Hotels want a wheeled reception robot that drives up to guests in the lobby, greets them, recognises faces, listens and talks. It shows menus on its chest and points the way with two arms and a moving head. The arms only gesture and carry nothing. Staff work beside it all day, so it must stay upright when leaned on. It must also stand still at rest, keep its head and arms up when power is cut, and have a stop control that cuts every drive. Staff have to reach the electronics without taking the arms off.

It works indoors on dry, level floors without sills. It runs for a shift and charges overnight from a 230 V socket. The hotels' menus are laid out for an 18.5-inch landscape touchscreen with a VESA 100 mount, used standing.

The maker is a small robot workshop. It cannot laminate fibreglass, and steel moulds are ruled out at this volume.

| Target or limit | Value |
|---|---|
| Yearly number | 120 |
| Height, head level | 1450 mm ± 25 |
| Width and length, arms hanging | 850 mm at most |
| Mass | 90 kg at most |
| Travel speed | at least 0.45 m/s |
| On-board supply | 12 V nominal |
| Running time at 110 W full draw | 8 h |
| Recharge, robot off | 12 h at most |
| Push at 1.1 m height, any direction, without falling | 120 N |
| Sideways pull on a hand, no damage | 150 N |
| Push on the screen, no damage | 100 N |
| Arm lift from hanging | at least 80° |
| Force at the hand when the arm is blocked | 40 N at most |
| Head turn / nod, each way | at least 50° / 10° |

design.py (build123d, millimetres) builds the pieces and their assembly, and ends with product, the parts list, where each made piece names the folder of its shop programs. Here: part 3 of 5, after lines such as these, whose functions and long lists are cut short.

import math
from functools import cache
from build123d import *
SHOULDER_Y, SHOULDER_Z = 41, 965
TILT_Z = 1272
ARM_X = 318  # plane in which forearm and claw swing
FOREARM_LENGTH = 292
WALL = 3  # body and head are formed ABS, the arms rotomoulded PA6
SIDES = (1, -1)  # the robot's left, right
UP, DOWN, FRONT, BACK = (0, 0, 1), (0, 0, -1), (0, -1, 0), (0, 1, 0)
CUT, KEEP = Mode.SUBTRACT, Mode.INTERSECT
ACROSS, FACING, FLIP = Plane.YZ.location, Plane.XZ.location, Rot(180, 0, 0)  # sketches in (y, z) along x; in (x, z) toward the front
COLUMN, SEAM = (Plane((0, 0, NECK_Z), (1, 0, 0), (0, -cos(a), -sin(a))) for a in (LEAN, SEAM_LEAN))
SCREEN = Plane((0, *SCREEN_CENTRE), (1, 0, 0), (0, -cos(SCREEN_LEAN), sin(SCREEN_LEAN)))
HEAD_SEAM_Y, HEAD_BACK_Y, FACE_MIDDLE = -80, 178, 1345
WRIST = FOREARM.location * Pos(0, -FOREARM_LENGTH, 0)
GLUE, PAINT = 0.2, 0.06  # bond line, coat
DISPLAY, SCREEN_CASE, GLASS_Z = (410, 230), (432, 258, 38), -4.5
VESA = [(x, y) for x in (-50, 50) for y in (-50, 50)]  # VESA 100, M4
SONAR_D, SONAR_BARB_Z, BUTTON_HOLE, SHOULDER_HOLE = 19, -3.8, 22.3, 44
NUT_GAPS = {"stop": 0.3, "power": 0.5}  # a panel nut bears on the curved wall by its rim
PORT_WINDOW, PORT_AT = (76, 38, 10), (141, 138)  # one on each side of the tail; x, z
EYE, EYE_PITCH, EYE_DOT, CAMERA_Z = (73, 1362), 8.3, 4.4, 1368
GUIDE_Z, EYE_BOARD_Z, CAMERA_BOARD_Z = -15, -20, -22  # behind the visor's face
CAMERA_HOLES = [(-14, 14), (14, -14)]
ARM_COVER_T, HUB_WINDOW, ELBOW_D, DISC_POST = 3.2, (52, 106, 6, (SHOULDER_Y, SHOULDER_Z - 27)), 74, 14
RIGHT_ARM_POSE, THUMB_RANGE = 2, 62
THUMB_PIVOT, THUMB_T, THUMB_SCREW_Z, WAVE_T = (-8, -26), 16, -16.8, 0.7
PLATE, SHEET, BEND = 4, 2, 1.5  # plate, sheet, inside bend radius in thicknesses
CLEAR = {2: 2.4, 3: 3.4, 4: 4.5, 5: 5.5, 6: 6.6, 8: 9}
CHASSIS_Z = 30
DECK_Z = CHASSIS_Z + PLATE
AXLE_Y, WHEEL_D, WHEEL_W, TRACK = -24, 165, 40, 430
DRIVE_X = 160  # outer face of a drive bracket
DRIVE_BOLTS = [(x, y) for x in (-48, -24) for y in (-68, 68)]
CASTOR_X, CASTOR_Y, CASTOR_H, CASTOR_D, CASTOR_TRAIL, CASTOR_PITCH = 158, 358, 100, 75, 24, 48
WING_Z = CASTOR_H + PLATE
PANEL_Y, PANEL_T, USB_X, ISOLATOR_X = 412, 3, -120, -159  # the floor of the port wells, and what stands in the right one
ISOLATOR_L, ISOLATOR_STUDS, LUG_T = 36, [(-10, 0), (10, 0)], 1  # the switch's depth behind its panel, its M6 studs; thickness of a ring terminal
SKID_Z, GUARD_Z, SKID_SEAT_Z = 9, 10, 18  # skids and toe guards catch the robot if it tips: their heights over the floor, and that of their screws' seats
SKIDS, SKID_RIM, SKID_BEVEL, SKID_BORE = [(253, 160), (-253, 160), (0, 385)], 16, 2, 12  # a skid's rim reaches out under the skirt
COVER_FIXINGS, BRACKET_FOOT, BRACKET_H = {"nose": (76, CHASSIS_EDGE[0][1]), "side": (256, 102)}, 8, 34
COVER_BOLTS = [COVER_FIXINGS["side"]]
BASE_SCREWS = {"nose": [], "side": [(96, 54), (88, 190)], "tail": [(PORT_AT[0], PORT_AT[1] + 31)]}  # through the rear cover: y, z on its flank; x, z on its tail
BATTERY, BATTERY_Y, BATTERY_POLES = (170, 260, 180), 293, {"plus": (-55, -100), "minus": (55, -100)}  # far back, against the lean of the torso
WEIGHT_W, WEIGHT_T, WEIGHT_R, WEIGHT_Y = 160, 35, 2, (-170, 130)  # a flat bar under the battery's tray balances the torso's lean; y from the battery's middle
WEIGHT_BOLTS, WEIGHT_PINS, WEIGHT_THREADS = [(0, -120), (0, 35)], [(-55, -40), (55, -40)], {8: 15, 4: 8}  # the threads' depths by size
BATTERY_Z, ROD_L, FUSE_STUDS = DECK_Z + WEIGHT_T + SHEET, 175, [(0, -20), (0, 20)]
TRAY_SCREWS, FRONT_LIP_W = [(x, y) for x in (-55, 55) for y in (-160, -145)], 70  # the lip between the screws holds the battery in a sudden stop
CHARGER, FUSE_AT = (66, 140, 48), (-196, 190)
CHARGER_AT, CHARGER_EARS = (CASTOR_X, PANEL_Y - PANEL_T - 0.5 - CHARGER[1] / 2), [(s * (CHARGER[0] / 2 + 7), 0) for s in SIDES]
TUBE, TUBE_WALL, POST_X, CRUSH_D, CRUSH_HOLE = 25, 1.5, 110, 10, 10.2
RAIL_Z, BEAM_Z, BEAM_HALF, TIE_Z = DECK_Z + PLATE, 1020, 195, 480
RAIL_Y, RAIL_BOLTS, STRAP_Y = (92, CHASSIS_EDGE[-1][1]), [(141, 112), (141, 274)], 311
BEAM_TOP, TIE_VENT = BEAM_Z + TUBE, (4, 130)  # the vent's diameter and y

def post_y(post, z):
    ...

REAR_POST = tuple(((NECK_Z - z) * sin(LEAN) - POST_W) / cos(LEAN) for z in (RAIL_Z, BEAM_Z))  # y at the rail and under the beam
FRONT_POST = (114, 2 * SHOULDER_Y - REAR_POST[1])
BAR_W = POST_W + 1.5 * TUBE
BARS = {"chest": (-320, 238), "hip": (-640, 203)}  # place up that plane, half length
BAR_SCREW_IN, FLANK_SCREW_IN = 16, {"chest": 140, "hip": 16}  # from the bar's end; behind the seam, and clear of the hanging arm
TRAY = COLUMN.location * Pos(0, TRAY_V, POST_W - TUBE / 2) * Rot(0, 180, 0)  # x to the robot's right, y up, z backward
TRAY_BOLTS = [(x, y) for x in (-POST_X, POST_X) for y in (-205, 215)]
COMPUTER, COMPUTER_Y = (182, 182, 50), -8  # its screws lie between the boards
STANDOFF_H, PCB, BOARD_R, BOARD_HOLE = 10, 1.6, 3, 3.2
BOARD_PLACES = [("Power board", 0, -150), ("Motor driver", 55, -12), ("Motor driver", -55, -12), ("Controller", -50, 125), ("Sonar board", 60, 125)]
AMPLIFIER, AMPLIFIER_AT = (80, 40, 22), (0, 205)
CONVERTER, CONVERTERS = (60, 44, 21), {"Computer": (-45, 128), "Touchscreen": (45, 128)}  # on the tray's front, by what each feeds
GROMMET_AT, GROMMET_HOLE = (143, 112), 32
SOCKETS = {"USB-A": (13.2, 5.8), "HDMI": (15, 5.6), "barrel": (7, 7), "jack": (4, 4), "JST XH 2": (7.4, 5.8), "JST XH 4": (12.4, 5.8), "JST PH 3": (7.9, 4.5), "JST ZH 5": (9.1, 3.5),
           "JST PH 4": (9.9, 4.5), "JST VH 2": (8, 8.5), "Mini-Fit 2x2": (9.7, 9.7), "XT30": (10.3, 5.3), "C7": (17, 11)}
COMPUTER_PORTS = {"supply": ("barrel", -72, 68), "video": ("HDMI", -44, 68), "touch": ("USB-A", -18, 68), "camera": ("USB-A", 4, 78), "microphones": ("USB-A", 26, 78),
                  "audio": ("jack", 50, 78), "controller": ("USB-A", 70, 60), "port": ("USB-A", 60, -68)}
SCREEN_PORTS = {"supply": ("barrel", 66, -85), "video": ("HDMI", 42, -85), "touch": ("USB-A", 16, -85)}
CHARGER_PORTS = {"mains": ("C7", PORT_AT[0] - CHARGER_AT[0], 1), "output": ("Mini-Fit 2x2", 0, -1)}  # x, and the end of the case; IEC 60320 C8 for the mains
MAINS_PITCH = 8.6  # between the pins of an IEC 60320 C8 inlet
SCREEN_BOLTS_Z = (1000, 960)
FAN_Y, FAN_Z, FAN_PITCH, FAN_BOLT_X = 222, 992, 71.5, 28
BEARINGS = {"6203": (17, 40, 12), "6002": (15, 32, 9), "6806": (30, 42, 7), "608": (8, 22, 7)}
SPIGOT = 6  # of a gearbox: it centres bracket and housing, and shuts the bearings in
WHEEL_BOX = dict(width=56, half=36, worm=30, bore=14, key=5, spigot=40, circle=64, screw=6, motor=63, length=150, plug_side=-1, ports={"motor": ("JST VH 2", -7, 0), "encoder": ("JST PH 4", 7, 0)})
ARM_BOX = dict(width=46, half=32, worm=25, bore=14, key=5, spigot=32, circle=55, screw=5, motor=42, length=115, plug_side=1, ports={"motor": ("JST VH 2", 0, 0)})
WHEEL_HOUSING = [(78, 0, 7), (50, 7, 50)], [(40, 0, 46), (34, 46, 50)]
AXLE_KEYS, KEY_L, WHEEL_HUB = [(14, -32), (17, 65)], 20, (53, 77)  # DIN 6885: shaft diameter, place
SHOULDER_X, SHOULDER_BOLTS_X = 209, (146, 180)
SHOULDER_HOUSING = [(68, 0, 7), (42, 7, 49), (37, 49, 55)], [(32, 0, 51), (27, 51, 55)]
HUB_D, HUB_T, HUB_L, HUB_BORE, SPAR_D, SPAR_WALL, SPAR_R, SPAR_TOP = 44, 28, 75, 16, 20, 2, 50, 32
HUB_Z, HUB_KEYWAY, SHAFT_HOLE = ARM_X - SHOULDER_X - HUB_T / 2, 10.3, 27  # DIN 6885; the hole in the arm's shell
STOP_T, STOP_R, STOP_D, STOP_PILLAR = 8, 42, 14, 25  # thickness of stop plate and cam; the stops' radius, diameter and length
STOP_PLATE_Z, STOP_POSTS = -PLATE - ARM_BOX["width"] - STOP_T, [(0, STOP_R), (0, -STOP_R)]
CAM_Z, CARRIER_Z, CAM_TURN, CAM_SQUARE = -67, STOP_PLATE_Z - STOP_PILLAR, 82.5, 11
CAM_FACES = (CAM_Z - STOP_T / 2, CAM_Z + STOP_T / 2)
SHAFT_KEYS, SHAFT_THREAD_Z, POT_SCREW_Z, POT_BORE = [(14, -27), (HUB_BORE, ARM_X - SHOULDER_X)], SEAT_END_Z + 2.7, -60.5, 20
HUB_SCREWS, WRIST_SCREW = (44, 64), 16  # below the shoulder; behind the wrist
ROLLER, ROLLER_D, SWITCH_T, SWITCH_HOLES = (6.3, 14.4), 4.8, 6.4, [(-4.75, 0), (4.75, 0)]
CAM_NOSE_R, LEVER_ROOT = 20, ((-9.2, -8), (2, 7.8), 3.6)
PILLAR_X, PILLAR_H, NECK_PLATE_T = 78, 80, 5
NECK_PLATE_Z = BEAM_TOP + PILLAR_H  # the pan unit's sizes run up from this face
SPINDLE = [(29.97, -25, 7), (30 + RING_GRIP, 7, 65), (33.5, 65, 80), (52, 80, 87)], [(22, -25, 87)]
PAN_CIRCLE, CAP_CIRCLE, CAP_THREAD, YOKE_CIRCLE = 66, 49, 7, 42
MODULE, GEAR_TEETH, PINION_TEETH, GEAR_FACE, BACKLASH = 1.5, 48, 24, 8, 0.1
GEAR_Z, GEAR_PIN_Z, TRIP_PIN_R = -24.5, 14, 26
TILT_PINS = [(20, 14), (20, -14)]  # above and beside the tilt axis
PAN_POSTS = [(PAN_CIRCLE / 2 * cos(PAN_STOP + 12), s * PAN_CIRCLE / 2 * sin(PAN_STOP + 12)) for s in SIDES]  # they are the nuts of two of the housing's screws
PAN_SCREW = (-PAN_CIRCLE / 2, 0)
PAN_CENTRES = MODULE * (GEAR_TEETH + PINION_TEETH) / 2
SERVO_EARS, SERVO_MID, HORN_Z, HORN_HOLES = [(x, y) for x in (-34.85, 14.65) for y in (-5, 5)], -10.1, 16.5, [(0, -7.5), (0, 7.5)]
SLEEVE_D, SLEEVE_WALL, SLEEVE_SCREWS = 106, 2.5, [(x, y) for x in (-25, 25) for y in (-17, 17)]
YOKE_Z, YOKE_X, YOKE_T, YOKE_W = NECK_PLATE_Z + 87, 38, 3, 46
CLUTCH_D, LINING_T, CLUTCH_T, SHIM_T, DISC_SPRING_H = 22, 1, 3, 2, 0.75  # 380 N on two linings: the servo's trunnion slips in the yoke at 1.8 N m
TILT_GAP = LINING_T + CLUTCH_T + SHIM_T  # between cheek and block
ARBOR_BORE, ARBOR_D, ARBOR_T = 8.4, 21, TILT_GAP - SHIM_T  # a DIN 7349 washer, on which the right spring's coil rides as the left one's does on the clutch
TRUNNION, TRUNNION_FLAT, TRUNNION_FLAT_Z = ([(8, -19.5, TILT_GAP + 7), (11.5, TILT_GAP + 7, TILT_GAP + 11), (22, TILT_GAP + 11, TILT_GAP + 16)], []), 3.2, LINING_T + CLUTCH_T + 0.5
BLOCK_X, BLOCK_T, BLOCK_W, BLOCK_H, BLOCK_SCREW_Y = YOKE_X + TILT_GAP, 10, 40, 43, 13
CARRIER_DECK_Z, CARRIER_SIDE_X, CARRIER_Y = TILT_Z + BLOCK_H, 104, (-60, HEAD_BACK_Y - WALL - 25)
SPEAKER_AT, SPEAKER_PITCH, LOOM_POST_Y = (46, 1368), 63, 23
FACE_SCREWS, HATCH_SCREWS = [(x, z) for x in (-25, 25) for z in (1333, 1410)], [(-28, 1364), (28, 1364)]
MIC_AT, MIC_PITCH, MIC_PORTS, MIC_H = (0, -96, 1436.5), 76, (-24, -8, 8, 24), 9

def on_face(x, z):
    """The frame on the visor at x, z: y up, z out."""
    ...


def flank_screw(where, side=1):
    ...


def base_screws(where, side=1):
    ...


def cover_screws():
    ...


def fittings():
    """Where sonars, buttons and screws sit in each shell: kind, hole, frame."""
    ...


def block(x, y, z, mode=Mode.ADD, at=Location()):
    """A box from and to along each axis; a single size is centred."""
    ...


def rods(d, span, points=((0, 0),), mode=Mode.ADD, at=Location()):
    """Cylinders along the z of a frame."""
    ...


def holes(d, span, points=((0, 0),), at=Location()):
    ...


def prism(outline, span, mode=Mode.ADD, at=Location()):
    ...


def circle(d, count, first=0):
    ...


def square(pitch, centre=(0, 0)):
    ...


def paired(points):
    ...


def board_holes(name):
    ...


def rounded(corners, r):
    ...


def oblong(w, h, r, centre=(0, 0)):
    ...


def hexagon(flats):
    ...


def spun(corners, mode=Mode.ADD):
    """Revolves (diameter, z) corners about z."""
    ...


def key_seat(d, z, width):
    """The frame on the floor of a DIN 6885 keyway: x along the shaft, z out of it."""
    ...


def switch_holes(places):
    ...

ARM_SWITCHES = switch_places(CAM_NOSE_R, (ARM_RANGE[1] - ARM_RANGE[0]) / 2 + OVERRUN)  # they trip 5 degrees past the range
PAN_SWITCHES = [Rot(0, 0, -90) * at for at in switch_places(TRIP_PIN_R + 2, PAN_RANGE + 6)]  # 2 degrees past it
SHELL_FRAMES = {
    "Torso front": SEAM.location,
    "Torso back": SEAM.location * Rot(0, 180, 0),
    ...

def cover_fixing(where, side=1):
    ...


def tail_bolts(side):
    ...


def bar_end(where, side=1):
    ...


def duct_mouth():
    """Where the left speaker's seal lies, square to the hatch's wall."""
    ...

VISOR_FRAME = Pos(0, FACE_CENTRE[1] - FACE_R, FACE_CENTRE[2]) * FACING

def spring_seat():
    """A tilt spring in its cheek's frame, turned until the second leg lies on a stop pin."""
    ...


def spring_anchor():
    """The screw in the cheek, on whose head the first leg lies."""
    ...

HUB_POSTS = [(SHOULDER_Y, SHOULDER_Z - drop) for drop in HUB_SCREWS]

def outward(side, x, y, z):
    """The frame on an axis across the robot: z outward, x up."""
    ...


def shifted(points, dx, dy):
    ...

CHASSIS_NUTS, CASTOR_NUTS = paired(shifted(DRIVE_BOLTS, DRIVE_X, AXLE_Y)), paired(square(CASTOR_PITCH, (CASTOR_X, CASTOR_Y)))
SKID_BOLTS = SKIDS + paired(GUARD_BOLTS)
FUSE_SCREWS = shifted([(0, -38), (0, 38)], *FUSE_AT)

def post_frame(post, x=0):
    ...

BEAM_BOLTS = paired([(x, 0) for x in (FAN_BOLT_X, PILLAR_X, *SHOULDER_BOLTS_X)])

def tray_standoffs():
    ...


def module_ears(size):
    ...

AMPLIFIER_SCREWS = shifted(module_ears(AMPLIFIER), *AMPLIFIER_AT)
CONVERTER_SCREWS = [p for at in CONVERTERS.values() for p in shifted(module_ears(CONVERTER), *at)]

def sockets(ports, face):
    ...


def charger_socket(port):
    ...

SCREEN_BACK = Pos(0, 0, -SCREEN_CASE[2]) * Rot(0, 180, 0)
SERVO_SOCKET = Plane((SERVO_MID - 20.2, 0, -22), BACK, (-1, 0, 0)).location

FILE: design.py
def make_gearmotor_output(box):
    w = box["width"] / 2
    with BuildPart() as sleeve:
        rods(box["bore"] + 10, (-w, w))
        holes(box["bore"], (-w, w))
        block((0, box["bore"] / 2 + box["key"] / 2 - 0.2), box["key"], 2 * w, CUT)
    return sleeve.part


def make_wheel_rim():
    mid = TRACK / 2 - DRIVE_X
    a, b = mid - WHEEL_W / 2, mid + WHEEL_W / 2
    with BuildPart() as rim:
        spun([(17, WHEEL_HUB[0]), (36, WHEEL_HUB[0]), (40, 62), (116, 62), (122, a), (130, a), (130, b), (122, b), (118, 68), (40, 68), (36, WHEEL_HUB[1]), (17, WHEEL_HUB[1])])
        holes(24, (55, 75), circle(80, 6))
        block((0, 10.8), 5, WHEEL_HUB, CUT)
    return rim.part


def make_wheel_tyre():
    span = (TRACK / 2 - DRIVE_X - WHEEL_W / 2, TRACK / 2 - DRIVE_X + WHEEL_W / 2)
    with BuildPart() as tyre:
        rods(WHEEL_D, span)
        fillet(tyre.edges().filter_by(GeomType.CIRCLE), 9)
        holes(130, span)
    return tyre.part


def make_castor_plate():
    with BuildPart() as plate:
        prism(oblong(60, 60, 6), (-2.5, 0))
        holes(6.3, (-3, 0), square(CASTOR_PITCH))
        spun([(0, -2.5), (36, -2.5), (46, -6.5), (10, -6.5), (10, -14.2), (15, -14.2), (10, -16.6), (0, -16.6)])
    return plate.part


def make_castor_fork():
    axle = (CASTOR_TRAIL, CASTOR_D / 2 - CASTOR_H)
    with BuildPart() as fork:
        rods(50, (-14, -6.6))
        for s in SIDES:
            prism(rounded([(-20, -11.5), (22, -11.5), (axle[0] + 14, axle[1] - 10), (axle[0] - 8, axle[1] - 10)], 4), (s * 16.2, s * 18.7), at=ACROSS)
            prism(Pos(axle) * hexagon(13), (s * 18.7, s * 24), at=ACROSS)
        rods(8, (-20, 20), [axle], at=ACROSS)
        holes(10.2, (-15, 0))
    return fork.part


def make_castor_wheel():
    axle = [(CASTOR_TRAIL, CASTOR_D / 2 - CASTOR_H)]
    with BuildPart() as wheel:
        rods(CASTOR_D, (-12.5, 12.5), axle, at=ACROSS)
        fillet(wheel.edges().filter_by(GeomType.CIRCLE), 4)
        rods(20, (-16, 16), axle, at=ACROSS)
        holes(8.2, (-16, 16), axle, ACROSS)
    return wheel.part


def make_servo_case():
    with BuildPart() as case:
        prism(oblong(40.4, 20, 1, (SERVO_MID, 0)), (-26.7, 10))
        prism(oblong(54.5, 20, 1.6, (SERVO_MID, 0)), (0, 2.5))
        rods(13, (10, 11.6))
        rods(10, (10, 11.6), [(-8, 0)])
        holes(4.4, (0, 2.5), SERVO_EARS)
        holes(6.1, (7, 12))
        block(*SOCKETS["JST PH 3"], (-5, 0), CUT, SERVO_SOCKET)
    return case.part


def make_servo_output():
    with BuildPart() as spline:
        rods(5.9, (7, 15.4))
        holes(3, (9.4, 15.4))
    return spline.part


def make_servo_horn():
    with BuildPart() as horn:
        spun([(5.9, 12.1), (8.6, 12.1), (8.6, HORN_Z - 2.5), (21, HORN_Z - 2.5), (21, HORN_Z), (3.2, HORN_Z), (3.2, 15.4), (5.9, 15.4)])
        holes(3, (12, 17), HORN_HOLES)
        holes(3.2, (12, 17), [(y, x) for x, y in HORN_HOLES])
    return horn.part


def make_limit_switch():
    with BuildPart() as case:
        block(19.8, (-2.9, 7.3), SWITCH_T)
        for x in (-8, 0.8, 8):
            block((x - 0.25, x + 0.25), (-9.3, -2.9), 3.2)
        holes(2.35, (-4, 4), SWITCH_HOLES)
        block(*LEVER_ROOT, CUT)
    return case.part


def make_switch_lever():
    with BuildPart() as lever:
        hinge = Pos(-8.6, 7.6, 0) * Rot(0, 0, 12.5)
        block(*LEVER_ROOT)
        block((0, 16), 0.3, 3.6, at=hinge)
        block((15.4, 16), (0, 2), 3, at=hinge)
        rods(ROLLER_D, (-1.5, 1.5), [ROLLER])
        holes(3.8, (-1.5, 1.5), [ROLLER])
    return lever.part


def make_angle_sensor():
    with BuildPart() as body:
        rods(16.5, (-8.5, 0))
        rods(7, (0, 7))
        block((0, 17.5), 14, (-3, -1.5))
        holes(6.05, (-4, 7))
    return body.part


def make_angle_sensor_shaft():
    with BuildPart() as shaft:
        rods(6, (-4, 30))
        block((1.5, 4), 8, (18, 30), CUT)
    return shaft.part


def make_battery():
    with BuildPart() as battery:
        prism(oblong(*BATTERY[:2], 6), (0, BATTERY[2]))
        chamfer(battery.edges().group_by(Axis.Z)[0], 3)
        rods(16, (BATTERY[2], BATTERY[2] + 5), BATTERY_POLES.values())
        rods(6, (BATTERY[2], BATTERY[2] + 16), BATTERY_POLES.values())
    return battery.part


def make_charger():
    with BuildPart() as charger:
        prism(oblong(*CHARGER[:2], 6), (0, CHARGER[2]))
        fillet(charger.edges().group_by(Axis.Z)[-1], 3)
        prism(oblong(CHARGER[0] + 28, 30, 4), (0, 3))
        holes(CLEAR[5], (0, 3), CHARGER_EARS)
        for port, (kind, *_) in CHARGER_PORTS.items():
            block(*SOCKETS[kind], (-15, 0), CUT, charger_socket(port))
        rods(2.4, (-15, -1), paired([(MAINS_PITCH / 2, 0)]), at=charger_socket("mains"))
    return charger.part


def make_main_fuse():
    with BuildPart() as holder:
        prism(oblong(24, 90, 4), (0, 3))
        prism(oblong(24, 60, 3), (0, 16))
        block(12, 16, (16, 23))
        rods(5, (16, 27), FUSE_STUDS)
        holes(CLEAR[4], (0, 3), shifted(FUSE_SCREWS, -FUSE_AT[0], -FUSE_AT[1]))
    return holder.part


def make_isolator():
    """It comes through its panel from behind."""
    with BuildPart() as switch:
        spun([(0, -ISOLATOR_L), (36, -ISOLATOR_L), (38, 2 - ISOLATOR_L), (38, 0), (22, 0), (22, 11), (19, 11), (19, 15), (0, 15)])
        block(6, 19, (15, 23))
        rods(6, (-ISOLATOR_L - 11, -ISOLATOR_L), ISOLATOR_STUDS)
    return switch.part


def make_usb_port():
    with BuildPart() as port:
        spun([(0, -26), (20, -26), (20, -13), (22, -13), (22, 0), (27, 0), (26, 3), (0, 3)])
        for span in ((-8, 3), (-26, -17)):
            block(*SOCKETS["USB-A"], span, CUT)
    return port.part


def make_stop_button():
    with BuildPart() as button:
        spun([(0, -19), (18, -19), (20, -17), (20, -16), (19, -16), (19, -13), (22, -13), (22, 0), (29.5, 0), (29.5, 11), (18, 11), (18, 20), (40, 22), (40, 33), (30, 39), (0, 39)])
    return button.part


def make_stop_contacts():
    """Two NC blocks on a collar that snaps over the button's tail."""
    with BuildPart() as contacts:
        prism(oblong(29.5, 29.5, 2), (-19, -13))
        holes(19.1, (-16, -13))
        holes(20.2, (-19, -16))
        for s in SIDES:
            block(38, (s * 5, s * 14.7), (-47, -19))
    return contacts.part


def make_power_button():
    with BuildPart() as button:
        spun([(0, -32), (19, -32), (19, -13), (22, -13), (22, 0), (25, 0), (24, 2), (18, 2), (18, 1), (17, 1), (17, 2), (0, 2)])
    return button.part


def make_sonar():
    """Two barbed tongues spring out behind the wall."""
    r, barb = SONAR_D / 2, SONAR_BARB_Z
    with BuildPart() as sonar:
        spun([(0, -22), (SONAR_D - 1, -22), (SONAR_D, -12), (SONAR_D, 0), (23, 0), (22, 1.6), (19, 2.4), (15.5, 2.4), (15.5, 0.5), (13.5, 0.5), (13.5, 2.2), (0, 2.2)])
        tongue = Face(Wire.make_polygon([(r - 1.6, -17), (r - 0.6, -17), (r - 0.4, -9), (r + 0.6, barb - 0.5), (r + 0.6, barb), (r - 1.6, barb)]))
        for turn in (Rot(0, 0, 0), Rot(0, 0, 180)):
            block((r - 3, r + 1), 5.2, (-16, barb + 0.5), CUT, turn)
            prism(tongue, (-2, 2), at=turn * FACING)
        block(*SOCKETS["JST PH 3"], (-22, -16), CUT)
    return sonar.part


def make_touchscreen():
    with BuildPart() as screen:
        block(*SCREEN_CASE[:2], (-14, 0))
        prism(oblong(330, 200, 10), (-SCREEN_CASE[2], -14))
        block(DISPLAY[0] + 5, DISPLAY[1] + 5, (-2, 0), CUT)
        holes(4, (-SCREEN_CASE[2], 10 - SCREEN_CASE[2]), VESA)
        sockets(SCREEN_PORTS, SCREEN_BACK)
    return screen.part


def make_touchscreen_glass():
    with BuildPart() as glass:
        block(DISPLAY[0] + 2, DISPLAY[1] + 2, (-2, 0))
    return glass.part


def make_computer():
    with BuildPart() as computer:
        prism(oblong(*COMPUTER[:2], 6), (0, COMPUTER[2]))
        for k in range(-7, 8):
            block((10 * k - 2.5, 10 * k + 2.5), (-45, 45), (COMPUTER[2] - 8, COMPUTER[2]), CUT)
        holes(4, (0, 10), VESA)
        sockets(COMPUTER_PORTS, Pos(0, 0, COMPUTER[2]))
    return computer.part


def make_module(size, ports):
    """Amplifier and converters."""
    with BuildPart() as module:
        prism(oblong(*size[:2], 2), (0, size[2]))
        prism(oblong(size[0] + 24, 20, 3), (0, 2))
        holes(3.2, (0, 2), module_ears(size))
        sockets(ports, Pos(0, 0, size[2]))
    return module.part


def make_fan():
    with BuildPart() as fan:
        prism(oblong(80, 80, 5), (0, 25))
        holes(76.4, (0, 25))
        rods(35, (2, 25))
        for a in (45, 135):
            block(78, 4, (22, 25), at=Rot(0, 0, a))
        for k in range(7):
            block((15, 37), 17, 1.2, at=Rot(0, 0, 360 * k / 7) * Pos(0, 0, 11) * Rot(40, 0, 0))
        holes(4.3, (0, 25), square(FAN_PITCH))
    return fan.part


def make_speaker():
    with BuildPart() as speaker:
        prism(oblong(78, 78, 8), (0, 1.5))
        spun([(0, -34), (50, -34), (50, -20), (40, -20), (72, -2), (72, 0), (0, 0)])
        spun([(0, -7), (14, -8), (22, -12), (66, 1.5), (0, 1.5)], CUT)
        block((23, 33), 16, (-14, -13))  # the solder tags
        holes(4, (0, 2), square(SPEAKER_PITCH))
    return speaker.part


def make_camera():
    with BuildPart() as camera:
        prism(oblong(34, 34, 2), (-PCB, 0))
        block(16, 16, (0, 8))
        spun([(0, 8), (14, 8), (14, 22.5), (10, 22.5), (8, 21), (0, 22)])
        block(12, 6, (-6.5, -PCB))
        block(*SOCKETS["JST ZH 5"], (-6.5, -3), CUT)
        holes(2.4, (-2, 0), CAMERA_HOLES)
    return camera.part


def make_microphone_array():
    with BuildPart() as array:
        prism(oblong(MIC_PITCH + 10, 14, 3), (0, 3))
        prism(oblong(62, 14, 2), (0, MIC_H))
        block(*SOCKETS["JST ZH 5"], (-7, -3.5), CUT, Pos(0, 0, 4.5) * FACING)
        holes(4, (MIC_H - 1, MIC_H), [(x, 0) for x in MIC_PORTS])
        holes(3.2, (0, 3), paired([(MIC_PITCH / 2, 0)]))
    return array.part


def make_grommet():
    d = GROMMET_HOLE
    with BuildPart() as grommet:
        spun([(d - 6, -1), (d - 3, -2.5), (d, -2.5), (d + 2.4, 0), (d, 0), (d, SHEET), (d + 6, SHEET), (d + 4, SHEET + 2.5), (d - 3, SHEET + 2.5), (d - 6, SHEET + 1)])
    return grommet.part


def make_stop_sleeve():
    with BuildPart() as sleeve:
        rods(STOP_D, (-6, 6))
        prism(hexagon(10), (-6, 6), CUT)
    return sleeve.part


# ---------------------------------------------------------------- where each copy goes, in the order of assembly
# Machine screws without a lock nut go in with medium threadlocker
PLACES, BODIES, JOINS, BENDS = {}, {"frame": []}, [], []


def copy_of(piece, at, body):
    PLACES.setdefault(piece, []).append(at)
    BODIES.setdefault(body, []).append(name := f"{piece}-{len(PLACES[piece])}")
    return name


def toward(at, way):
    return [round(v, 6) for v in (at * Pos(way)).position - at.position]


def point(at, *local):
    return [round(v, 3) for v in (at * Pos(*local)).position]


def put(names, at, way, travel, then=()):
    """One step of the order; then: the further moves on the way out, in the robot's frame."""
    if then:
        return {"put": names, "path": [[travel * v for v in toward(at, way)], *map(list, then)]}
    return {"put": names, "from": toward(at, way), "travel": travel}


def fit(steps, piece, at, body="frame", way=UP, travel=60, join=None, then=()):
    """Puts one copy in, from the way given in its own frame; join: (other copy, how)."""
    return fit_all(steps, piece, at, [(0, 0)], 0, body, False, way, travel, join, then)[0]


def fit_all(steps, piece, at, points, z, body="frame", flip=False, way=UP, travel=45, join=None, then=()):
    """Puts in a pattern of like copies along the z of a frame, or against it."""
    places = [at * Pos(x, y, z) * Rot(180 * flip, 0, 0) for x, y in points]
    names = [copy_of(piece, place, body) for place in places]
    steps.append(put(names, places[0], way, travel, then))
    JOINS.extend([name, *join] for name in names if join)
    return names


def fit_unit(steps, parts, at, way=UP, travel=70):
    """Puts in the parts of one bought unit: (piece, body), or (piece, body, its turn within the unit)."""
    names = [copy_of(piece, at * turn[0] if turn else at, body) for piece, body, *turn in parts]
    steps.append(put(names, at, way, travel))
    return names


def fit_group(steps, name, built, way, travel):
    steps += [{"group": name, "steps": built}, {"put": [f"@{name}"], "from": list(way), "travel": travel}]


def fit_bearing(steps, size, at, housing, fixed, moving, way):
    outer, inner = fit_unit(steps, [(f"Bearing {size} outer", fixed), (f"Bearing {size} inner", moving)], at, way, 130)
    JOINS.append([outer, housing, "press"])  # a push fit between shoulders, but for the 608, which is pressed
    return inner


def fit_cartridge(steps, kind, shaft, size, profile, at, turn, body):
    """Two bearings are pressed on the shaft by their inner rings, with spacer and circlip; the flanged housing then slides over them."""
    bore, _, width = BEARINGS[size]
    shaft = fit(steps, shaft, at * turn, body)
    housing = f"{kind} housing-{shaft.rsplit('-', 1)[1]}"
    far = fit_bearing(steps, size, at * Pos(0, 0, profile[1][0][2] - width), housing, "frame", body, DOWN)
    fit(steps, f"{kind} spacer", at * Pos(0, 0, SPIGOT - PLATE + width), body, DOWN, 130)
    near = fit_bearing(steps, size, at * Pos(0, 0, SPIGOT - PLATE), housing, "frame", body, DOWN)
    JOINS.extend([ring, shaft, "press"] for ring in (far, near))
    fit(steps, f"Circlip {bore}", at * turn * Pos(0, 0, SPIGOT - PLATE), body, DOWN, 85, (shaft, "snap"))
    fit(steps, f"{kind} housing", at, travel=150)
    return shaft


def fit_switches(steps, at, places, cam):
    for place in places:
        _, lever = fit_unit(steps, [("Limit switch", "frame"), ("Switch lever", "frame")], at * place, FRONT, 12)
        BENDS.append([lever, cam])


def hand(side):
    return "left" if side > 0 else "right"


def handed(side, at):
    """A round piece's frame on either side, from the one on the left."""
    (x, y, z), (i, j, k) = point(at, 0, 0, 0), toward(at, UP)
    return Plane((side * x, y, z), z_dir=(side * i, j, k)).location


def build_drive(order, side):
    steps, body, at = [], f"{hand(side)} wheel", outward(side, DRIVE_X, AXLE_Y, WHEEL_D / 2)
    axle = fit_cartridge(steps, "Wheel", "Axle", "6203", WHEEL_HOUSING, at, Location(), body)
    for d, z in AXLE_KEYS:
        fit(steps, "Key 5", at * key_seat(d, z, 5), body, travel=10, join=(axle, "press"))
    foot = Pos(side * DRIVE_X, AXLE_Y, DECK_Z) * Rot(0, 0, 180 * (side < 0))
    fit(steps, "Drive bracket", foot, way=(-1, 0, 0), travel=80)
    middle = outward(1, side * (DRIVE_X - PLATE - WHEEL_BOX["width"] / 2), AXLE_Y, WHEEL_D / 2)
    fit_unit(steps, [("Wheel gearmotor", "frame"), ("Wheel gearmotor output", body)], middle, (0, 0, -side), 80)
    fit_all(steps, "Cap screw M6x20", at, circle(WHEEL_BOX["circle"], 4, 45), 7)
    fit_unit(steps, [("Wheel rim", body), ("Wheel tyre", body)], at)
    fit(steps, "Axle washer", at * Pos(0, 0, WHEEL_HUB[1]), body)
    fit(steps, "Button screw M6x16", at * Pos(0, 0, WHEEL_HUB[1] + 2), body)
    fit_group(order, f"{hand(side)} drive", steps, UP, 200)
    fit_all(order, "Cap screw M6x12", foot, DRIVE_BOLTS, PLATE, travel=16)


def build_chassis(order):
    floor = Location()
    chassis = fit(order, "Chassis", Pos(0, 0, CHASSIS_Z))
    fit_all(order, "Clinch nut M6", floor, CHASSIS_NUTS, CHASSIS_Z, flip=True, join=(chassis, "press"))
    fit_all(order, "Clinch nut M5", floor, paired(COVER_BOLTS), CHASSIS_Z, flip=True, join=(chassis, "press"))
    fit_all(order, "Clinch nut M6", floor, CASTOR_NUTS, WING_Z, join=(chassis, "press"))
    fit_all(order, "Skid", floor, SKIDS, SKID_Z, way=DOWN)
    for side in SIDES:
        fit(order, f"Toe guard {hand(side)}", floor, way=DOWN)
    fit_all(order, "Button screw M5x16", floor, SKID_BOLTS, SKID_SEAT_Z, flip=True)
    for side in SIDES:
        build_drive(order, side)
        castor = Pos(side * CASTOR_X, CASTOR_Y, CASTOR_H)
        fit_unit(order, [("Castor plate", "frame"), ("Castor fork", f"{hand(side)} castor fork"), ("Castor wheel", f"{hand(side)} castor wheel")], castor, DOWN)
        fit_all(order, "Cap screw M6x12", castor, square(CASTOR_PITCH), -2.5, flip=True, travel=25, then=[(0, 120, 0)])
    steps, tail = [], Pos(0, BATTERY_Y, DECK_Z)
    weight = fit(steps, "Counterweight", tail)
    fit_all(steps, "Locating pin", tail, WEIGHT_PINS, 0, way=DOWN, join=(weight, "press"))
    fit_group(order, "counterweight", steps, UP, 100)
    fit_all(order, "Button screw M8x16, thread lock", tail, WEIGHT_BOLTS, -PLATE, flip=True)
    fit(order, "Battery tray", tail * Pos(0, 0, WEIGHT_T))
    fit_all(order, "Button screw M4x8", Pos(0, BATTERY_Y, 0), TRAY_SCREWS, BATTERY_Z)
    fit(order, "Main fuse", Pos(*FUSE_AT, DECK_Z))
    fit_all(order, "Button screw M4x8", floor, FUSE_SCREWS, DECK_Z + 3)


def on_panel(x):
    return Plane((x, PANEL_Y, PORT_AT[1]), (-1, 0, 0), BACK).location


UNDER_SKIN, ISOLATOR_FRAME = Pos(0, 0, -WALL - 2 * GLUE), on_panel(ISOLATOR_X) * Pos(0, 0, -PANEL_T)


def build_ports(order):
    top = WING_Z + BRACKET_FOOT
    for side in SIDES:
        steps = []
        bracket = fit(steps, f"Tail bracket {hand(side)}", Location())
        fit(steps, "Insert M4", base_screws("tail", side)[0] * UNDER_SKIN, join=(bracket, "press"))
        if side < 0:
            fit(steps, "USB port", on_panel(USB_X))
            fit(steps, "Panel nut", on_panel(USB_X) * Pos(0, 0, -PANEL_T) * FLIP)
            fit(steps, "Isolator", ISOLATOR_FRAME, way=DOWN)
            fit(steps, "Panel nut", on_panel(ISOLATOR_X))
        fit_group(order, f"{hand(side)} ports", steps, UP, 60)
    fit(order, "Charger", Pos(*CHARGER_AT, top))
    fit_all(order, "Button screw M5x16", Location(), tail_bolts(1), top + 3)
    fit_all(order, "Button screw M5x16", Location(), tail_bolts(-1), top)


def build_column(order):
    steps, posts, fronts = [], {}, []

    def sleeves(tube, screw, at, points):
        fit_all(steps, f"Crush sleeve M{screw}", at, points, 0, travel=30, join=(tube, "weld"))

    def fit_beam(post):
        at = Pos(0, post[1], BEAM_Z + TUBE / 2)
        sleeves(name := fit(steps, "Shoulder beam", at), 6, at, BEAM_BOLTS)
        return name

    beam = fit_beam(REAR_POST)
    for side in SIDES:
        posts[side] = fit(steps, "Rear post", post_frame(REAR_POST, side * POST_X), way=DOWN, join=(beam, "weld"))
        sleeves(posts[side], 5, TRAY * Pos(0, 0, -TUBE / 2), [(x, y) for x, y in TRAY_BOLTS if x * side < 0])
    for where, (v, half) in BARS.items():
        at = COLUMN.location * Pos(0, v, BAR_W - TUBE / 2)
        sleeves(bar := fit(steps, f"{where.title()} bar", at), 5, at, paired([(half - BAR_SCREW_IN, 0)]))
        JOINS.extend([bar, post, "weld"] for post in posts.values())
    for side in SIDES:
        tie = fit(steps, "Side tie", Pos(side * POST_X, 0, TIE_Z), way=FRONT, join=(posts[side], "weld"))
        fronts.append(fit(steps, "Front post", post_frame(FRONT_POST, side * POST_X), way=FRONT, join=(tie, "weld")))
        sleeves(fronts[-1], 5, Pos(side * POST_X, 0, 0) * ACROSS, [(post_y(FRONT_POST, z), z) for z in SCREEN_BOLTS_Z])
        rail = fit(steps, "Foot rail", Pos(0, 0, DECK_Z + PLATE / 2) * Rot(0, 180 * (side < 0), 0), way=(0, 0, -side))
        JOINS.extend([rail, post, "weld"] for post in (posts[side], fronts[-1]))
    beam = fit_beam(FRONT_POST)
    JOINS.extend([beam, post, "weld"] for post in fronts)
    fit_group(order, "column", steps, UP, 300)
    fit_all(order, "Button screw M8x20", Location(), paired(RAIL_BOLTS), CHASSIS_Z, flip=True)
    for side in SIDES:
        fit_all(order, "Lock nut M8", Location(), [(side * x, y) for x, y in RAIL_BOLTS], RAIL_Z, then=[(side * 200, 0, 0)])


def arm_turn(side):
    return Rot(0, 0, RIGHT_ARM_POSE * (side < 0))


def sensor_frame(side):
    return outward(side, SHOULDER_X, SHOULDER_Y, SHOULDER_Z) * Rot(0, 0, side * 225)


def arm_box_frame(side):
    return outward(1, side * (SHOULDER_X - PLATE - ARM_BOX["width"] / 2), SHOULDER_Y, SHOULDER_Z) * Rot(0, 0, 90)


def build_shoulder(order, side):
    steps, body, at, turn = [], f"{hand(side)} arm", outward(side, SHOULDER_X, SHOULDER_Y, SHOULDER_Z), arm_turn(side)
    shaft = fit_cartridge(steps, "Shoulder", "Shoulder shaft", "6002", SHOULDER_HOUSING, at, turn, body)
    for d, z in SHAFT_KEYS:
        fit(steps, "Key 5", at * turn * key_seat(d, z, 5), body, travel=10, join=(shaft, "press"))
    fit(steps, "Shoulder bracket", Pos(at.position) * Rot(0, 0, 180 * (side < 0)), way=(-1, 0, 0), travel=90)
    fit_unit(steps, [("Arm gearmotor", "frame"), ("Arm gearmotor output", body, Rot(0, 0, -90) * turn.inverse())], arm_box_frame(side), (0, 0, -side), 90)
    fit_all(steps, "Cap screw M5x20", at, circle(ARM_BOX["circle"], 4, 45), 7)
    sensors, frame = [], sensor_frame(side)
    fit(steps, "Stop plate", frame * Pos(0, 0, STOP_PLATE_Z), way=DOWN)
    fit_all(steps, "Button screw M5x16", frame, circle(ARM_BOX["circle"], 4), STOP_PLATE_Z, flip=True)
    pillars = fit_all(steps, "Stop pillar", frame, STOP_POSTS, STOP_PLATE_Z, flip=True)
    for pillar, post in zip(pillars, STOP_POSTS):
        fit(steps, "Stop sleeve", frame * Pos(*post, CAM_Z), way=DOWN, join=(pillar, "press"))
    cam = fit(steps, "Limit cam", at * turn * Pos(0, 0, CAM_Z) * Rot(180 * (side < 0), 0, 0), body, (0, 0, -side))
    fit(steps, "Circlip 10", at * turn * Pos(0, 0, CAM_FACES[0]), body, DOWN, join=(shaft, "snap"))
    fit(sensors, "Sensor carrier", frame * Pos(0, 0, CARRIER_Z))
    fit_unit(sensors, [("Angle sensor", "frame"), ("Angle sensor shaft", body, Rot(0, 0, -side * 225) * turn)], frame * Pos(0, 0, CARRIER_Z - 3), DOWN)
    fit(sensors, "Sensor nut", frame * Pos(0, 0, CARRIER_Z))
    fit_switches(sensors, frame * Pos(0, 0, CAM_Z), ARM_SWITCHES, cam)
    fit_all(sensors, "Tapping screw 2.2x13", frame, switch_holes(ARM_SWITCHES), CAM_Z + SWITCH_T / 2)
    fit_group(steps, f"{hand(side)} sensors", sensors, (-side, 0, 0), 40)
    fit_all(steps, "Washer M6", frame, STOP_POSTS, CARRIER_Z - 3, flip=True)
    fit_all(steps, "Button screw M6x16", frame, STOP_POSTS, CARRIER_Z - 4.6, flip=True)
    fit(steps, "Set screw M3x5", at * turn * Pos(6.5, 0, POT_SCREW_Z) * Rot(0, 90, 0), body, travel=70)
    fit_group(order, f"{hand(side)} shoulder", steps, (side, 0, 0), 150)
    bolts = [(side * x, post[1]) for x in SHOULDER_BOLTS_X for post in (FRONT_POST, REAR_POST)]
    fit_all(order, "Cap screw M6x40", Location(), bolts, BEAM_TOP + PLATE)
    for k, way in enumerate((-1, 1)):
        fit_all(order, "Lock nut M6", Location(), bolts[k::2], BEAM_Z, flip=True, travel=13, then=[(0, 45 * way, 0), (0, 0, 150)])


NECK = Pos(0, 0, NECK_PLATE_Z)
PAN_SERVO = NECK * Plane((0, PAN_CENTRES, 0), FRONT, DOWN).location
TILT_SERVO = Plane((YOKE_X + TRUNNION[0][-1][2] + HORN_Z, 0, TILT_Z), DOWN, (-1, 0, 0)).location

def build_neck(order):
    steps = []
    housing = fit(steps, "Pan housing", NECK)
    lower = fit_bearing(steps, "6806", NECK * Pos(0, 0, 7), housing, "frame", "neck", UP)
    fit(steps, "Pan spacer", NECK * Pos(0, 0, 14), "neck")
    upper = fit_bearing(steps, "6806", NECK * Pos(0, 0, 58), housing, "frame", "neck", UP)
    fit(steps, "Neck plate", NECK, way=DOWN)
    fit_all(steps, "Cap screw M4x10", NECK, [PAN_SCREW], 10)
    fit_all(steps, "Cap screw M4x20", NECK, PAN_POSTS, 10)
    fit_all(steps, "Pan stop", NECK, PAN_POSTS, 0, flip=True)
    fit(steps, "Pan cap", NECK * Pos(0, 0, 65))
    fit_all(steps, "Button screw M3x8", NECK, circle(CAP_CIRCLE, 3, 90), 65 + SHEET)
    spindle = fit(steps, "Spindle", NECK, "neck", travel=160)  # against a tube under the lower inner ring
    JOINS.extend([ring, spindle, "press"] for ring in (lower, upper))
    fit_switches(steps, NECK * Pos(0, 0, -SWITCH_T / 2), PAN_SWITCHES, "Trip pin-1")
    fit_all(steps, "Cap screw M2x10", NECK, switch_holes(PAN_SWITCHES), -SWITCH_T, flip=True)
    _, spline = fit_unit(steps, [("Servo", "frame"), ("Servo output", "pan pinion")], PAN_SERVO)
    fit_all(steps, "Washer M3", PAN_SERVO, SERVO_EARS, 2.5)
    fit_all(steps, "Button screw M3x8", PAN_SERVO, SERVO_EARS, 3)
    gear = fit(steps, "Pan gear", NECK * Pos(0, 0, GEAR_Z), "neck", DOWN)
    fit(steps, "Trip pin", NECK * Pos(0, -TRIP_PIN_R, GEAR_Z), "neck", DOWN, join=(gear, "press"))
    pin = fit(steps, "Gear pin", NECK * Pos(SPINDLE[1][0][0] / 2, 0, GEAR_Z + GEAR_PIN_Z) * Rot(0, 90, 0), "neck", travel=30, join=(gear, "press"))  # its end meets the stops
    JOINS.append([pin, spindle, "press"])
    horn = PAN_SERVO * Rot(0, 0, 180 / PINION_TEETH)
    fit(steps, "Servo horn", horn, "pan pinion", join=(spline, "press"))
    fit(steps, "Button screw M3x6", horn * Pos(0, 0, HORN_Z), "pan pinion")
    fit(steps, "Pan pinion", horn * Pos(0, 0, HORN_Z), "pan pinion")
    fit_all(steps, "Button screw M3x12", horn, HORN_HOLES, HORN_Z + GEAR_FACE, "pan pinion")
    parts = []
    fit(parts, "Yoke", Pos(0, 0, YOKE_Z), "neck")
    for side in SIDES:
        fit_all(parts, "Cap screw M4x10", outward(side, YOKE_X, 0, TILT_Z), [spring_anchor()], 0, "neck")
        fit_all(parts, "Lock nut M4", outward(side, YOKE_X, 0, TILT_Z), [spring_anchor()], -YOKE_T, "neck", flip=True, travel=15)
    fit(parts, "Neck sleeve", Pos(0, 0, TILT_Z), "neck", DOWN, 80)
    fit_all(parts, "Tapping screw 2.9x13", Location(), SLEEVE_SCREWS, YOKE_Z + YOKE_T, "neck")
    fit_group(steps, "yoke", parts, UP, 60)
    fit_all(steps, "Cap screw M4x10", Location(), circle(YOKE_CIRCLE, 4, 45), YOKE_Z + YOKE_T, "neck")
    pillars = paired([(PILLAR_X, FRONT_POST[1]), (PILLAR_X, REAR_POST[1])])
    fit_all(order, "Neck pillar", Location(), pillars, BEAM_TOP)
    fit_all(order, "Cap screw M6x35", Location(), pillars, BEAM_Z, flip=True)
    fit_group(order, "pan unit", steps, UP, 80)
    fit_all(order, "Button screw M6x16", NECK, pillars, NECK_PLATE_T)


def speaker_frame(side):
    return outward(side, CARRIER_SIDE_X, *SPEAKER_AT)


def build_tilt(order):
    clutch, arbor, spacer = [("Clutch lining", LINING_T), ("Clutch plate", CLUTCH_T)], [("Spring arbor", ARBOR_T)], [("Tilt spacer", TILT_GAP)]
    shim = [("Tilt shim", SHIM_T)]
    for side in SIDES:
        outside, inside = (clutch + shim, clutch + [("Disc spring", DISC_SPRING_H)] * 2) if side > 0 else (arbor + shim, spacer)
        steps, at = [], outward(side, YOKE_X, 0, TILT_Z)
        bearer = fit(steps, "Tilt block", outward(side, BLOCK_X, 0, TILT_Z), "head")
        ring = fit_bearing(steps, "608", outward(side, BLOCK_X, 0, TILT_Z), bearer, "head", "neck", DOWN)
        fit_all(steps, "Tilt stop", outward(side, BLOCK_X, 0, TILT_Z), TILT_PINS, BLOCK_T, "head", way=DOWN, join=(bearer, "press"))
        fit(steps, "Trunnion", at, "neck", join=(ring, "press"))  # a push fit, which the nut clamps
        z = TILT_GAP
        for piece, t in outside[::-1]:
            z -= t
            fit(steps, piece, at * Pos(0, 0, z), "neck", DOWN)
        fit(steps, "Tilt spring", at * spring_seat(), "neck", DOWN)
        fit_group(order, f"{hand(side)} trunnion", steps, (side, 0, 0), 40)
        z = -YOKE_T
        for piece, t in (*inside, ("Lock nut M8", 0)):
            fit(order, piece, at * Pos(0, 0, z) * FLIP, "neck", travel=20, then=[(0, 0, 60)])
            z -= t
    horn = fit(order, "Servo horn", TILT_SERVO * Rot(0, 0, 90), "neck", DOWN)
    fit_all(order, "Button screw M3x6", TILT_SERVO, HORN_HOLES, HORN_Z - 2.5, "neck", flip=True)
    fit_all(order, "Servo pillar", TILT_SERVO, SERVO_EARS, 22.5, "head", flip=True)
    _, spline = fit_unit(order, [("Servo", "head"), ("Servo output", "neck")], TILT_SERVO, DOWN)
    JOINS.append([horn, spline, "press"])
    fit_all(order, "Washer M3", TILT_SERVO, SERVO_EARS, 0, "head", flip=True)
    fit_all(order, "Button screw M3x8", TILT_SERVO, SERVO_EARS, -0.5, "head", flip=True)
    steps = []
    carrier = fit(steps, "Head carrier", Location(), "head")
    fit_all(steps, "Clinch nut M5", FACING, HATCH_SCREWS, SHEET - CARRIER_Y[1], "head", join=(carrier, "press"))
    fit_all(steps, "Pillar M5", FACING, HATCH_SCREWS, -CARRIER_Y[1], "head", flip=True)
    fit(steps, "Clinch nut M5", Pos(0, LOOM_POST_Y, CARRIER_DECK_Z) * FLIP, "head", join=(carrier, "press"))
    fit(steps, "Pillar M5", Pos(0, LOOM_POST_Y, CARRIER_DECK_Z + SHEET), "head")
    for side in SIDES:
        fit(steps, "Speaker", speaker_frame(side), "head")
        fit(steps, "Speaker box", speaker_frame(side) * Pos(0, 0, -SHEET), "head", DOWN, 36, then=[(0, 0, 120)])
        duct = fit(steps, f"Speaker duct {hand(side)}", Location(), "head", (side, 0, 0))
        fit_all(steps, "Tapping screw 2.9x13", speaker_frame(side), square(SPEAKER_PITCH), 3.5, "head")
        fit(steps, "Speaker seal", handed(side, duct_mouth()), "head", join=(duct, "glue"))
    fit_group(order, "head carrier", steps, UP, 60)
    fit_all(order, "Cap screw M4x10", Location(), paired([(BLOCK_X + BLOCK_T / 2, s * BLOCK_SCREW_Y) for s in SIDES]), CARRIER_DECK_Z + SHEET, "head")


def build_face(order):
    steps, camera = [], on_face(0, CAMERA_Z)
    mask = fit(steps, "Face mask", Location(), "head")
    fit_all(steps, "Insert M4", FACING, FACE_SCREWS, -CARRIER_Y[0], "head", flip=True, join=(mask, "press"))
    for side in SIDES:
        eye = on_face(side * EYE[0], EYE[1])
        fit(steps, "Light guide", eye, "head", DOWN, 6, then=[(0, 120, 0)])
        fit(steps, "Eye board", eye * Pos(0, 0, EYE_BOARD_Z - PCB), "head", DOWN, 6, then=[(0, 120, 0)])
        fit_all(steps, "Tapping screw 2.9x13", eye, board_holes("Eye board"), EYE_BOARD_Z - PCB, "head", flip=True, travel=15)
    fit(steps, "Camera", camera * Pos(0, 0, CAMERA_BOARD_Z), "head", DOWN)
    fit_all(steps, "Tapping screw 2.2x13", camera, CAMERA_HOLES, CAMERA_BOARD_Z - PCB, "head", flip=True)
    array = fit(steps, "Microphone array", Pos(MIC_AT), "head")
    fit(steps, "Microphone seal", Pos(MIC_AT) * Pos(0, 0, MIC_H), "head", join=(array, "glue"))
    fit_all(steps, "Tapping screw 2.9x9.5", Pos(MIC_AT), paired([(MIC_PITCH / 2, 0)]), 3, "head")
    shell = fit(steps, "Head shell", SHELL_FRAMES["Head shell"], "head", travel=100, join=(mask, "glue"))
    fit(steps, "Seam strip", Location(), "head", BACK, join=(shell, "glue"))
    fit(steps, "Throat front", Location(), "head", travel=1, join=(shell, "glue"), then=[(0, 120, 0)])
    visor = fit(steps, "Visor", VISOR_FRAME, "head", join=(mask, "glue"))
    fit(steps, "Camera ring", camera, "head", join=(visor, "glue"))
    fit_group(order, "face", steps, FRONT, 200)
    fit_all(order, "Cap screw M4x10", FACING, FACE_SCREWS, -CARRIER_Y[0] - SHEET, "head", flip=True)


def close_head(order):
    steps = []
    hatch = fit(steps, "Head hatch", SHELL_FRAMES["Head hatch"], "head")
    fit(steps, "Throat rear", Location(), "head", FRONT, 200, (hatch, "glue"))
    for side in SIDES:
        fit(steps, f"Ear {hand(side)}", Location(), "head", (side, 0, 0), join=(hatch, "glue"))
    fit_group(order, "hatch", steps, BACK, 270)
    fit_all(order, "Button screw M5x12", FACING, HATCH_SCREWS, -HEAD_BACK_Y - PAINT, "head", flip=True)


COMPUTER_FRAME = TRAY * Pos(0, COMPUTER_Y, 0) * Rot(0, 180, 0)
FAN_FRAME = Plane((0, FAN_Y, FAN_Z), (-1, 0, 0), BACK).location


def build_electrics(order):
    steps = []
    tray = fit(steps, "Electronics tray", TRAY)
    fit_all(steps, "Board standoff", TRAY, tray_standoffs(), 0, way=DOWN, join=(tray, "press"))
    fit_all(steps, "Grommet", TRAY, paired([GROMMET_AT]), 0)
    fit(steps, "Computer", COMPUTER_FRAME)
    fit_all(steps, "Button screw M4x8", TRAY, shifted(VESA, 0, COMPUTER_Y), SHEET)
    for at in CONVERTERS.values():
        fit(steps, "Converter", TRAY * Pos(at) * Rot(0, 180, 0))
    fit_all(steps, "Button screw M3x10", TRAY, CONVERTER_SCREWS, SHEET)
    fit_all(steps, "Lock nut M3", TRAY, CONVERTER_SCREWS, -2, flip=True)
    for name, x, y in BOARD_PLACES:
        fit(steps, name, TRAY * Pos(x, y, STANDOFF_H))
    fit_all(steps, "Button screw M3x6", TRAY, tray_standoffs(), STANDOFF_H + PCB)
    fit(steps, "Amplifier", TRAY * Pos(*AMPLIFIER_AT, SHEET))
    fit_all(steps, "Button screw M3x10", TRAY, AMPLIFIER_SCREWS, SHEET + 2)
    fit_all(steps, "Lock nut M3", TRAY, AMPLIFIER_SCREWS, 0, flip=True)
    fit_group(order, "electronics", steps, toward(TRAY, UP), 150)
    fit_all(order, "Cap screw M5x35", TRAY, TRAY_BOLTS, SHEET)
    fit_all(order, "Lock nut M5", TRAY, TRAY_BOLTS, -TUBE, flip=True, travel=12)
    steps = []
    bracket = fit(steps, "Fan bracket", Location())
    fit_all(steps, "Clinch nut M4", FAN_FRAME, square(FAN_PITCH), -SHEET, flip=True, join=(bracket, "press"))
    fit(steps, "Fan", FAN_FRAME)
    fit_all(steps, "Cap screw M4x30", FAN_FRAME, square(FAN_PITCH), 25)
    fit_group(order, "fan", steps, UP, 120)
    bolts = paired([(FAN_BOLT_X, REAR_POST[1])])
    fit_all(order, "Cap screw M6x35", Location(), bolts, BEAM_TOP + SHEET)
    fit_all(order, "Lock nut M6", Location(), bolts, BEAM_Z, flip=True, travel=15, then=[(0, -60, 0), (0, 0, 120)])


def build_screen(order):
    steps = []
    fit_unit(steps, [("Touchscreen", "frame"), ("Touchscreen glass", "frame")], SCREEN.location * Pos(0, 0, GLASS_Z))
    bracket = fit(steps, "Screen bracket", SCREEN.location, way=DOWN)
    fixings = [(outward(side, POST_X, 0, 0), [(z, -side * post_y(FRONT_POST, z)) for z in SCREEN_BOLTS_Z]) for side in SIDES]
    for at, bolts in fixings:
        fit_all(steps, "Clinch nut M5", at, bolts, -TUBE / 2 - SHEET, flip=True, join=(bracket, "press"))
    fit_all(steps, "Button screw M4x8", SCREEN.location, VESA, GLASS_Z - SCREEN_CASE[2] - SHEET, flip=True)
    fit_group(order, "screen", steps, FRONT, 150)
    for at, bolts in fixings:
        fit_all(order, "Cap screw M5x30", at, bolts, TUBE / 2)


def fit_battery(order):
    ends, top = paired([(POST_X, STRAP_Y)]), BATTERY_Z + BATTERY[2]
    order.append({"put": [copy_of("Battery", Pos(0, BATTERY_Y, BATTERY_Z), "frame")], "path": [[0, 0, 22], [0, 300, 0]]})
    fit_all(order, "Battery rod", Location(), ends, CASTOR_H - 9 + ROD_L, travel=20)
    fit_all(order, "Lock nut M6", Location(), ends, CASTOR_H, flip=True, travel=15)
    fit_all(order, "Nut M6", Location(), ends, WING_Z, travel=ROD_L)
    fit(order, "Battery strap", Pos(0, STRAP_Y, top), travel=30)
    fit_all(order, "Lock nut M6", Location(), ends, top + SHEET, travel=25)
    # The looms are in by now, and these nuts hold their ring terminals.
    fit_all(order, "Lock nut M6", Pos(0, BATTERY_Y, 0), BATTERY_POLES.values(), top + 5 + LUG_T, travel=15)
    fit_all(order, "Lock nut M5", Pos(*FUSE_AT, DECK_Z), FUSE_STUDS, 16 + LUG_T, travel=15)
    fit_all(order, "Lock nut M6", ISOLATOR_FRAME, ISOLATOR_STUDS, -ISOLATOR_L - LUG_T, flip=True, travel=15)


def fit_bracket(order, piece, at, way, inserts):
    parts = []
    bracket = fit(parts, piece, at)
    for insert, place in inserts:
        fit(parts, insert, place, join=(bracket, "press"))
    fit_group(order, piece.lower(), parts, way, 60)
    return bracket


def fit_shell(order, name, brackets=(), strips=()):
    """Builds a shell with its strips, sonars and buttons on the bench, and slides it on. It is bonded to its brackets where they
    stand on the frame, so that their holes match the frame's on every robot."""
    steps = []
    shell = fit(steps, name, SHELL_FRAMES[name])
    JOINS.extend([bracket, shell, "glue"] for bracket in brackets)
    for strip in strips:
        fit(steps, strip, SHELL_FRAMES[name], way=DOWN, join=(shell, "glue"))
    for kind, _, at in fittings()[name]:
        if kind == "sonar":
            fit(steps, "Sonar", at, join=(shell, "snap"))
        elif kind != "screw":
            button = fit(steps, f"{kind.title()} button", at)
            fit(steps, "Panel nut", at * Pos(0, 0, -WALL - NUT_GAPS[kind]) * FLIP)
        if kind == "stop":
            fit(steps, "Stop contacts", at, way=DOWN, travel=20, join=(button, "snap"))
    fit_group(order, name.lower(), steps, toward(SHELL_FRAMES[name], UP), 420)


def close_body(order):
    ends, brackets = [(where, side) for where in BARS for side in SIDES], []
    for where, side in ends:
        at = bar_end(where, side)
        brackets.append(fit_bracket(order, f"{where.title()} bracket {hand(side)}", at, (side, 0, 0), [("Insert M5", at * FLIP), ("Insert M4", flank_screw(where, side) * UNDER_SKIN)]))
        fit(order, "Cap screw M5x35", at * Pos(0, 0, -TUBE) * FLIP)
    fit_shell(order, "Torso front", brackets, [f"Shoulder strip {hand(side)}" for side in SIDES])
    fit(order, "Bezel", SCREEN.location * Pos(0, 0, GLASS_Z), join=("Touchscreen-1", "glue"))
    fit_shell(order, "Torso back")
    for end in ends:
        fit(order, "Button screw M4x10", flank_screw(*end))
    brackets = [fit(order, f"Nose bracket {hand(side)}", cover_fixing("nose", side), way=FRONT) for side in SIDES]
    for side in SIDES:
        brackets.append(fit_bracket(order, f"Side bracket {hand(side)}", cover_fixing("side", side), (side, 0, 0), [("Insert M4", at * UNDER_SKIN) for at in base_screws("side", side)]))
    fit_all(order, "Button screw M5x16", Location(), paired(COVER_BOLTS), DECK_Z + BRACKET_FOOT)
    fit_shell(order, "Base front", brackets)
    fit_shell(order, "Base rear")
    for at in (at for where in BASE_SCREWS for side in SIDES for at in base_screws(where, side)):
        fit(order, "Button screw M4x10", at)


def arm_pose(side):
    pivot = Pos(0, SHOULDER_Y, SHOULDER_Z)
    return pivot * Rot(-RIGHT_ARM_POSE * (side < 0), 0, 0) * pivot.inverse()


def wrist_frame(side):
    return arm_pose(side) * Pos((side - 1) * ARM_X, 0, 0) * WRIST


def thumb_frame(side):
    return wrist_frame(side) * Pos(side * THUMB_PIVOT[0], THUMB_PIVOT[1], 0)


def build_arm(order, side):
    steps, claw_steps, name, pose = [], [], hand(side), arm_pose(side)
    body, shaft = f"{name} arm", outward(side, SHOULDER_X, SHOULDER_Y, SHOULDER_Z) * arm_turn(side)
    across = lambda x, place: pose * outward(side, x, *place)
    shell = fit(steps, f"Upper arm {name}", pose, body)
    on_cover = lambda at, z: pose * handed(side, at * Pos(0, 0, z))
    for at in cover_screws():
        fit(steps, "Insert M2.5", on_cover(at, -0.05), body, join=(shell, "press"))
    disc = fit(steps, f"Shoulder disc {name}", pose, body, (-side, 0, 0), join=(shell, "glue"))
    for place in HUB_POSTS:
        fit(steps, "Insert M4", across(ARM_X - HUB_T / 2, place), body, travel=90, join=(disc, "press"))
    fit(steps, "Arm hub", shaft * Pos(0, 0, HUB_Z), body, travel=90)
    fit(steps, "Arm spar", pose * Pos(side * ARM_X, SHOULDER_Y, SHOULDER_Z), body, DOWN, 260)
    for place in HUB_POSTS:
        fit(steps, "Cap screw M4x35", across(ARM_X + HUB_T / 2, place), body, travel=80)
    fit(steps, f"Forearm {name}", wrist_frame(side) * Pos(0, FOREARM_LENGTH, 0), body, FRONT, 310, (shell, "glue"))
    fit(claw_steps, f"Claw {name}", wrist_frame(side), body)
    thumb = thumb_frame(side) * Rot(0, 180 * (side < 0), 0) * Rot(0, 0, -THUMB_RANGE * (side < 0)) * Pos(-THUMB_PIVOT[0], -THUMB_PIVOT[1], 0)
    fit(claw_steps, "Wave washer", thumb_frame(side) * Pos(0, 0, -THUMB_T / 2 - WAVE_T), body, (-side, 0, 0))
    claw_steps.append({"put": [copy_of("Thumb", thumb, f"{name} thumb")], "from": [-side, 0, 0], "travel": 60})
    fit(claw_steps, "Tapping screw 3.9x32", thumb_frame(side) * Pos(0, 0, THUMB_SCREW_Z) * FLIP, body)
    fit_group(steps, f"{name} claw", claw_steps, toward(wrist_frame(side), FRONT), 50)
    fit(steps, "Tapping screw 3.9x25", wrist_frame(side) * outward(-side, SPAR_D / 2, WRIST_SCREW, 0), body)
    fit_group(order, body, steps, (side, 0, 0), 120)
    fit(order, "Washer M12", shaft * Pos(0, 0, HUB_Z + HUB_T), body)
    fit(order, "Lock nut M12", shaft * Pos(0, 0, HUB_Z + HUB_T + 2.5), body)
    fit(order, f"Arm cover {name}", pose, body, (side, 0, 0))
    for at in cover_screws():
        fit(order, "Button screw M2.5x5", on_cover(at, ARM_COVER_T / 2), body)


def build_robot():
    order = []
    build_chassis(order)
    build_column(order)
    build_ports(order)
    build_screen(order)
    for side in SIDES:
        build_shoulder(order, side)
    build_electrics(order)
    build_neck(order)
    build_tilt(order)
    fit_battery(order)
    close_body(order)
    build_face(order)
    close_head(order)
    for side in SIDES:
        build_arm(order, side)
    return order


# ---------------------------------------------------------------- wiring
# Mains: the cord plugs straight into the double-insulated charger, through the tail's left well. No mains wire runs in the robot, and it needs no earth.
# Rails: LiFePO4 battery 12.8 V 75 Ah with its own 75 A BMS, fuse 30 A, isolator, power board, in 6 mm2 with bolted lugs and an XT90; all rated loads together draw 20 A, all peaks 40 A for a second.
#   The charger (14.4 V 8 A, fuse 10 A, AWG16) feeds the battery whether the robot is off or on (7 A at most); on mains its interlock opens the coils of K2 and K3 ("Left wheel").
#   12 V behind K1: computer 3.2 A, screen 1.9 A, amplifier 1 A, fan 0.2 A, each fused, in the loom "Right shoulder".
#   12.0 V from 9 to 18, a buck-boost converter behind each of the first two fuses: "Computer supply", "Touchscreen supply".
#   5 V 3 A, converter behind K1: controller ("Left shoulder"); from it the sonar board ("Sonar bus") and the eyes ("Head").
#   12 V behind K2 and K3 in series, each dropped by one contact of the stop button: two motor drivers, fused at 15 A each, in AWG14 ("Left feed", "Right feed").
#   7.4 V 3 A, converter behind K3: pan and tilt servos, through the controller ("Neck", "Head").
# The power button starts the robot, and a short press starts the drives; they never start by themselves. A long press, or a battery under 12.0 V for a minute,
#   has the computer shut down before K1 drops.
# Each side's motor driver: a bridge for the wheel motor (4 A, 10 A peak, fuse 10 A) and inputs for its encoder ("... wheel");
#   a bridge for the arm motor (2 A, 6 A peak, fuse 7 A) and inputs for its angle sensor and two limit switches ("... shoulder"). The worms hold without brakes.
# Controller: USB to the computer through a TVS array, RS-485 to drivers and sonar board, three lines to the power board; the servos' data, pan limit switches and eyes ("Neck", "Head").
#   It backs the head off when a servo reports more than its rated load, and finds the tilt's zero on the stops at each start and after the clutch has slipped.
#   It drives forward at up to 0.52 m/s, speeds up at 0.5 and slows at 1 m/s2, and keeps to 0.15 m/s in reverse and while a sonar sees anything within 1 m ahead.
# Sonar board: four sonars a side behind a 0.5 A fuse ("... sonars"). Power board: stop button ("Right shoulder") and power button ("Right wheel").
# Computer: screen, touch, USB port, amplifier; camera and microphones ("Head", with the amplifier's two speakers).
CUTS = {  # free lengths, in the order of each loom's runs
    "Battery lead": [140, 195], "Isolator lead": [225], "Main feed": [150, 68, 185, 270], "Left bus": [95], "Right bus": [160],
    "Sonar bus": [45], "Video": [325], "Touch": [335], "Audio": [380], "Controller link": [335], "Media link": [105, 260, 275, 235],
    "Computer supply": [200], "Touchscreen supply": [160, 235], "Left feed": [80], "Right feed": [80], "Power button lead": [225], "Fan lead": [70], "Stop button lead": [200, 220],
    "Left wheel": [110, 130, 185, 130, 100, 135, 195, 115, 155, 190], "Right wheel": [145, 130, 140, 130, 100, 135, 195, 125, 60],
    "Left shoulder": [130, 75, 200, 135, 190, 265, 125, 31, 130], "Left sensor lead": [110, 160, 60],
    "Right shoulder": [140, 75, 220, 125, 175, 265, 125, 31, 225, 65, 60, 205, 105, 105, 90, 37], "Right sensor lead": [110, 60, 160],
    "Left sonars": [285, 125, 137, 110, 235, 340, 190, 265, 320, 215], "Left tail lead": [275, 165],
    "Right sonars": [150, 122, 137, 110, 235, 340, 190, 265, 320, 215], "Right tail lead": [275, 165],
    "Neck": [70, 155, 150, 60], "Pan switch lead": [80, 190, 75, 70],
    "Head": [85, 125, 215, 340, 185, 55, 175, 55, 175, 155, 205, 150, 190, 175], "Left speaker lead": [60], "Right speaker lead": [60],
}
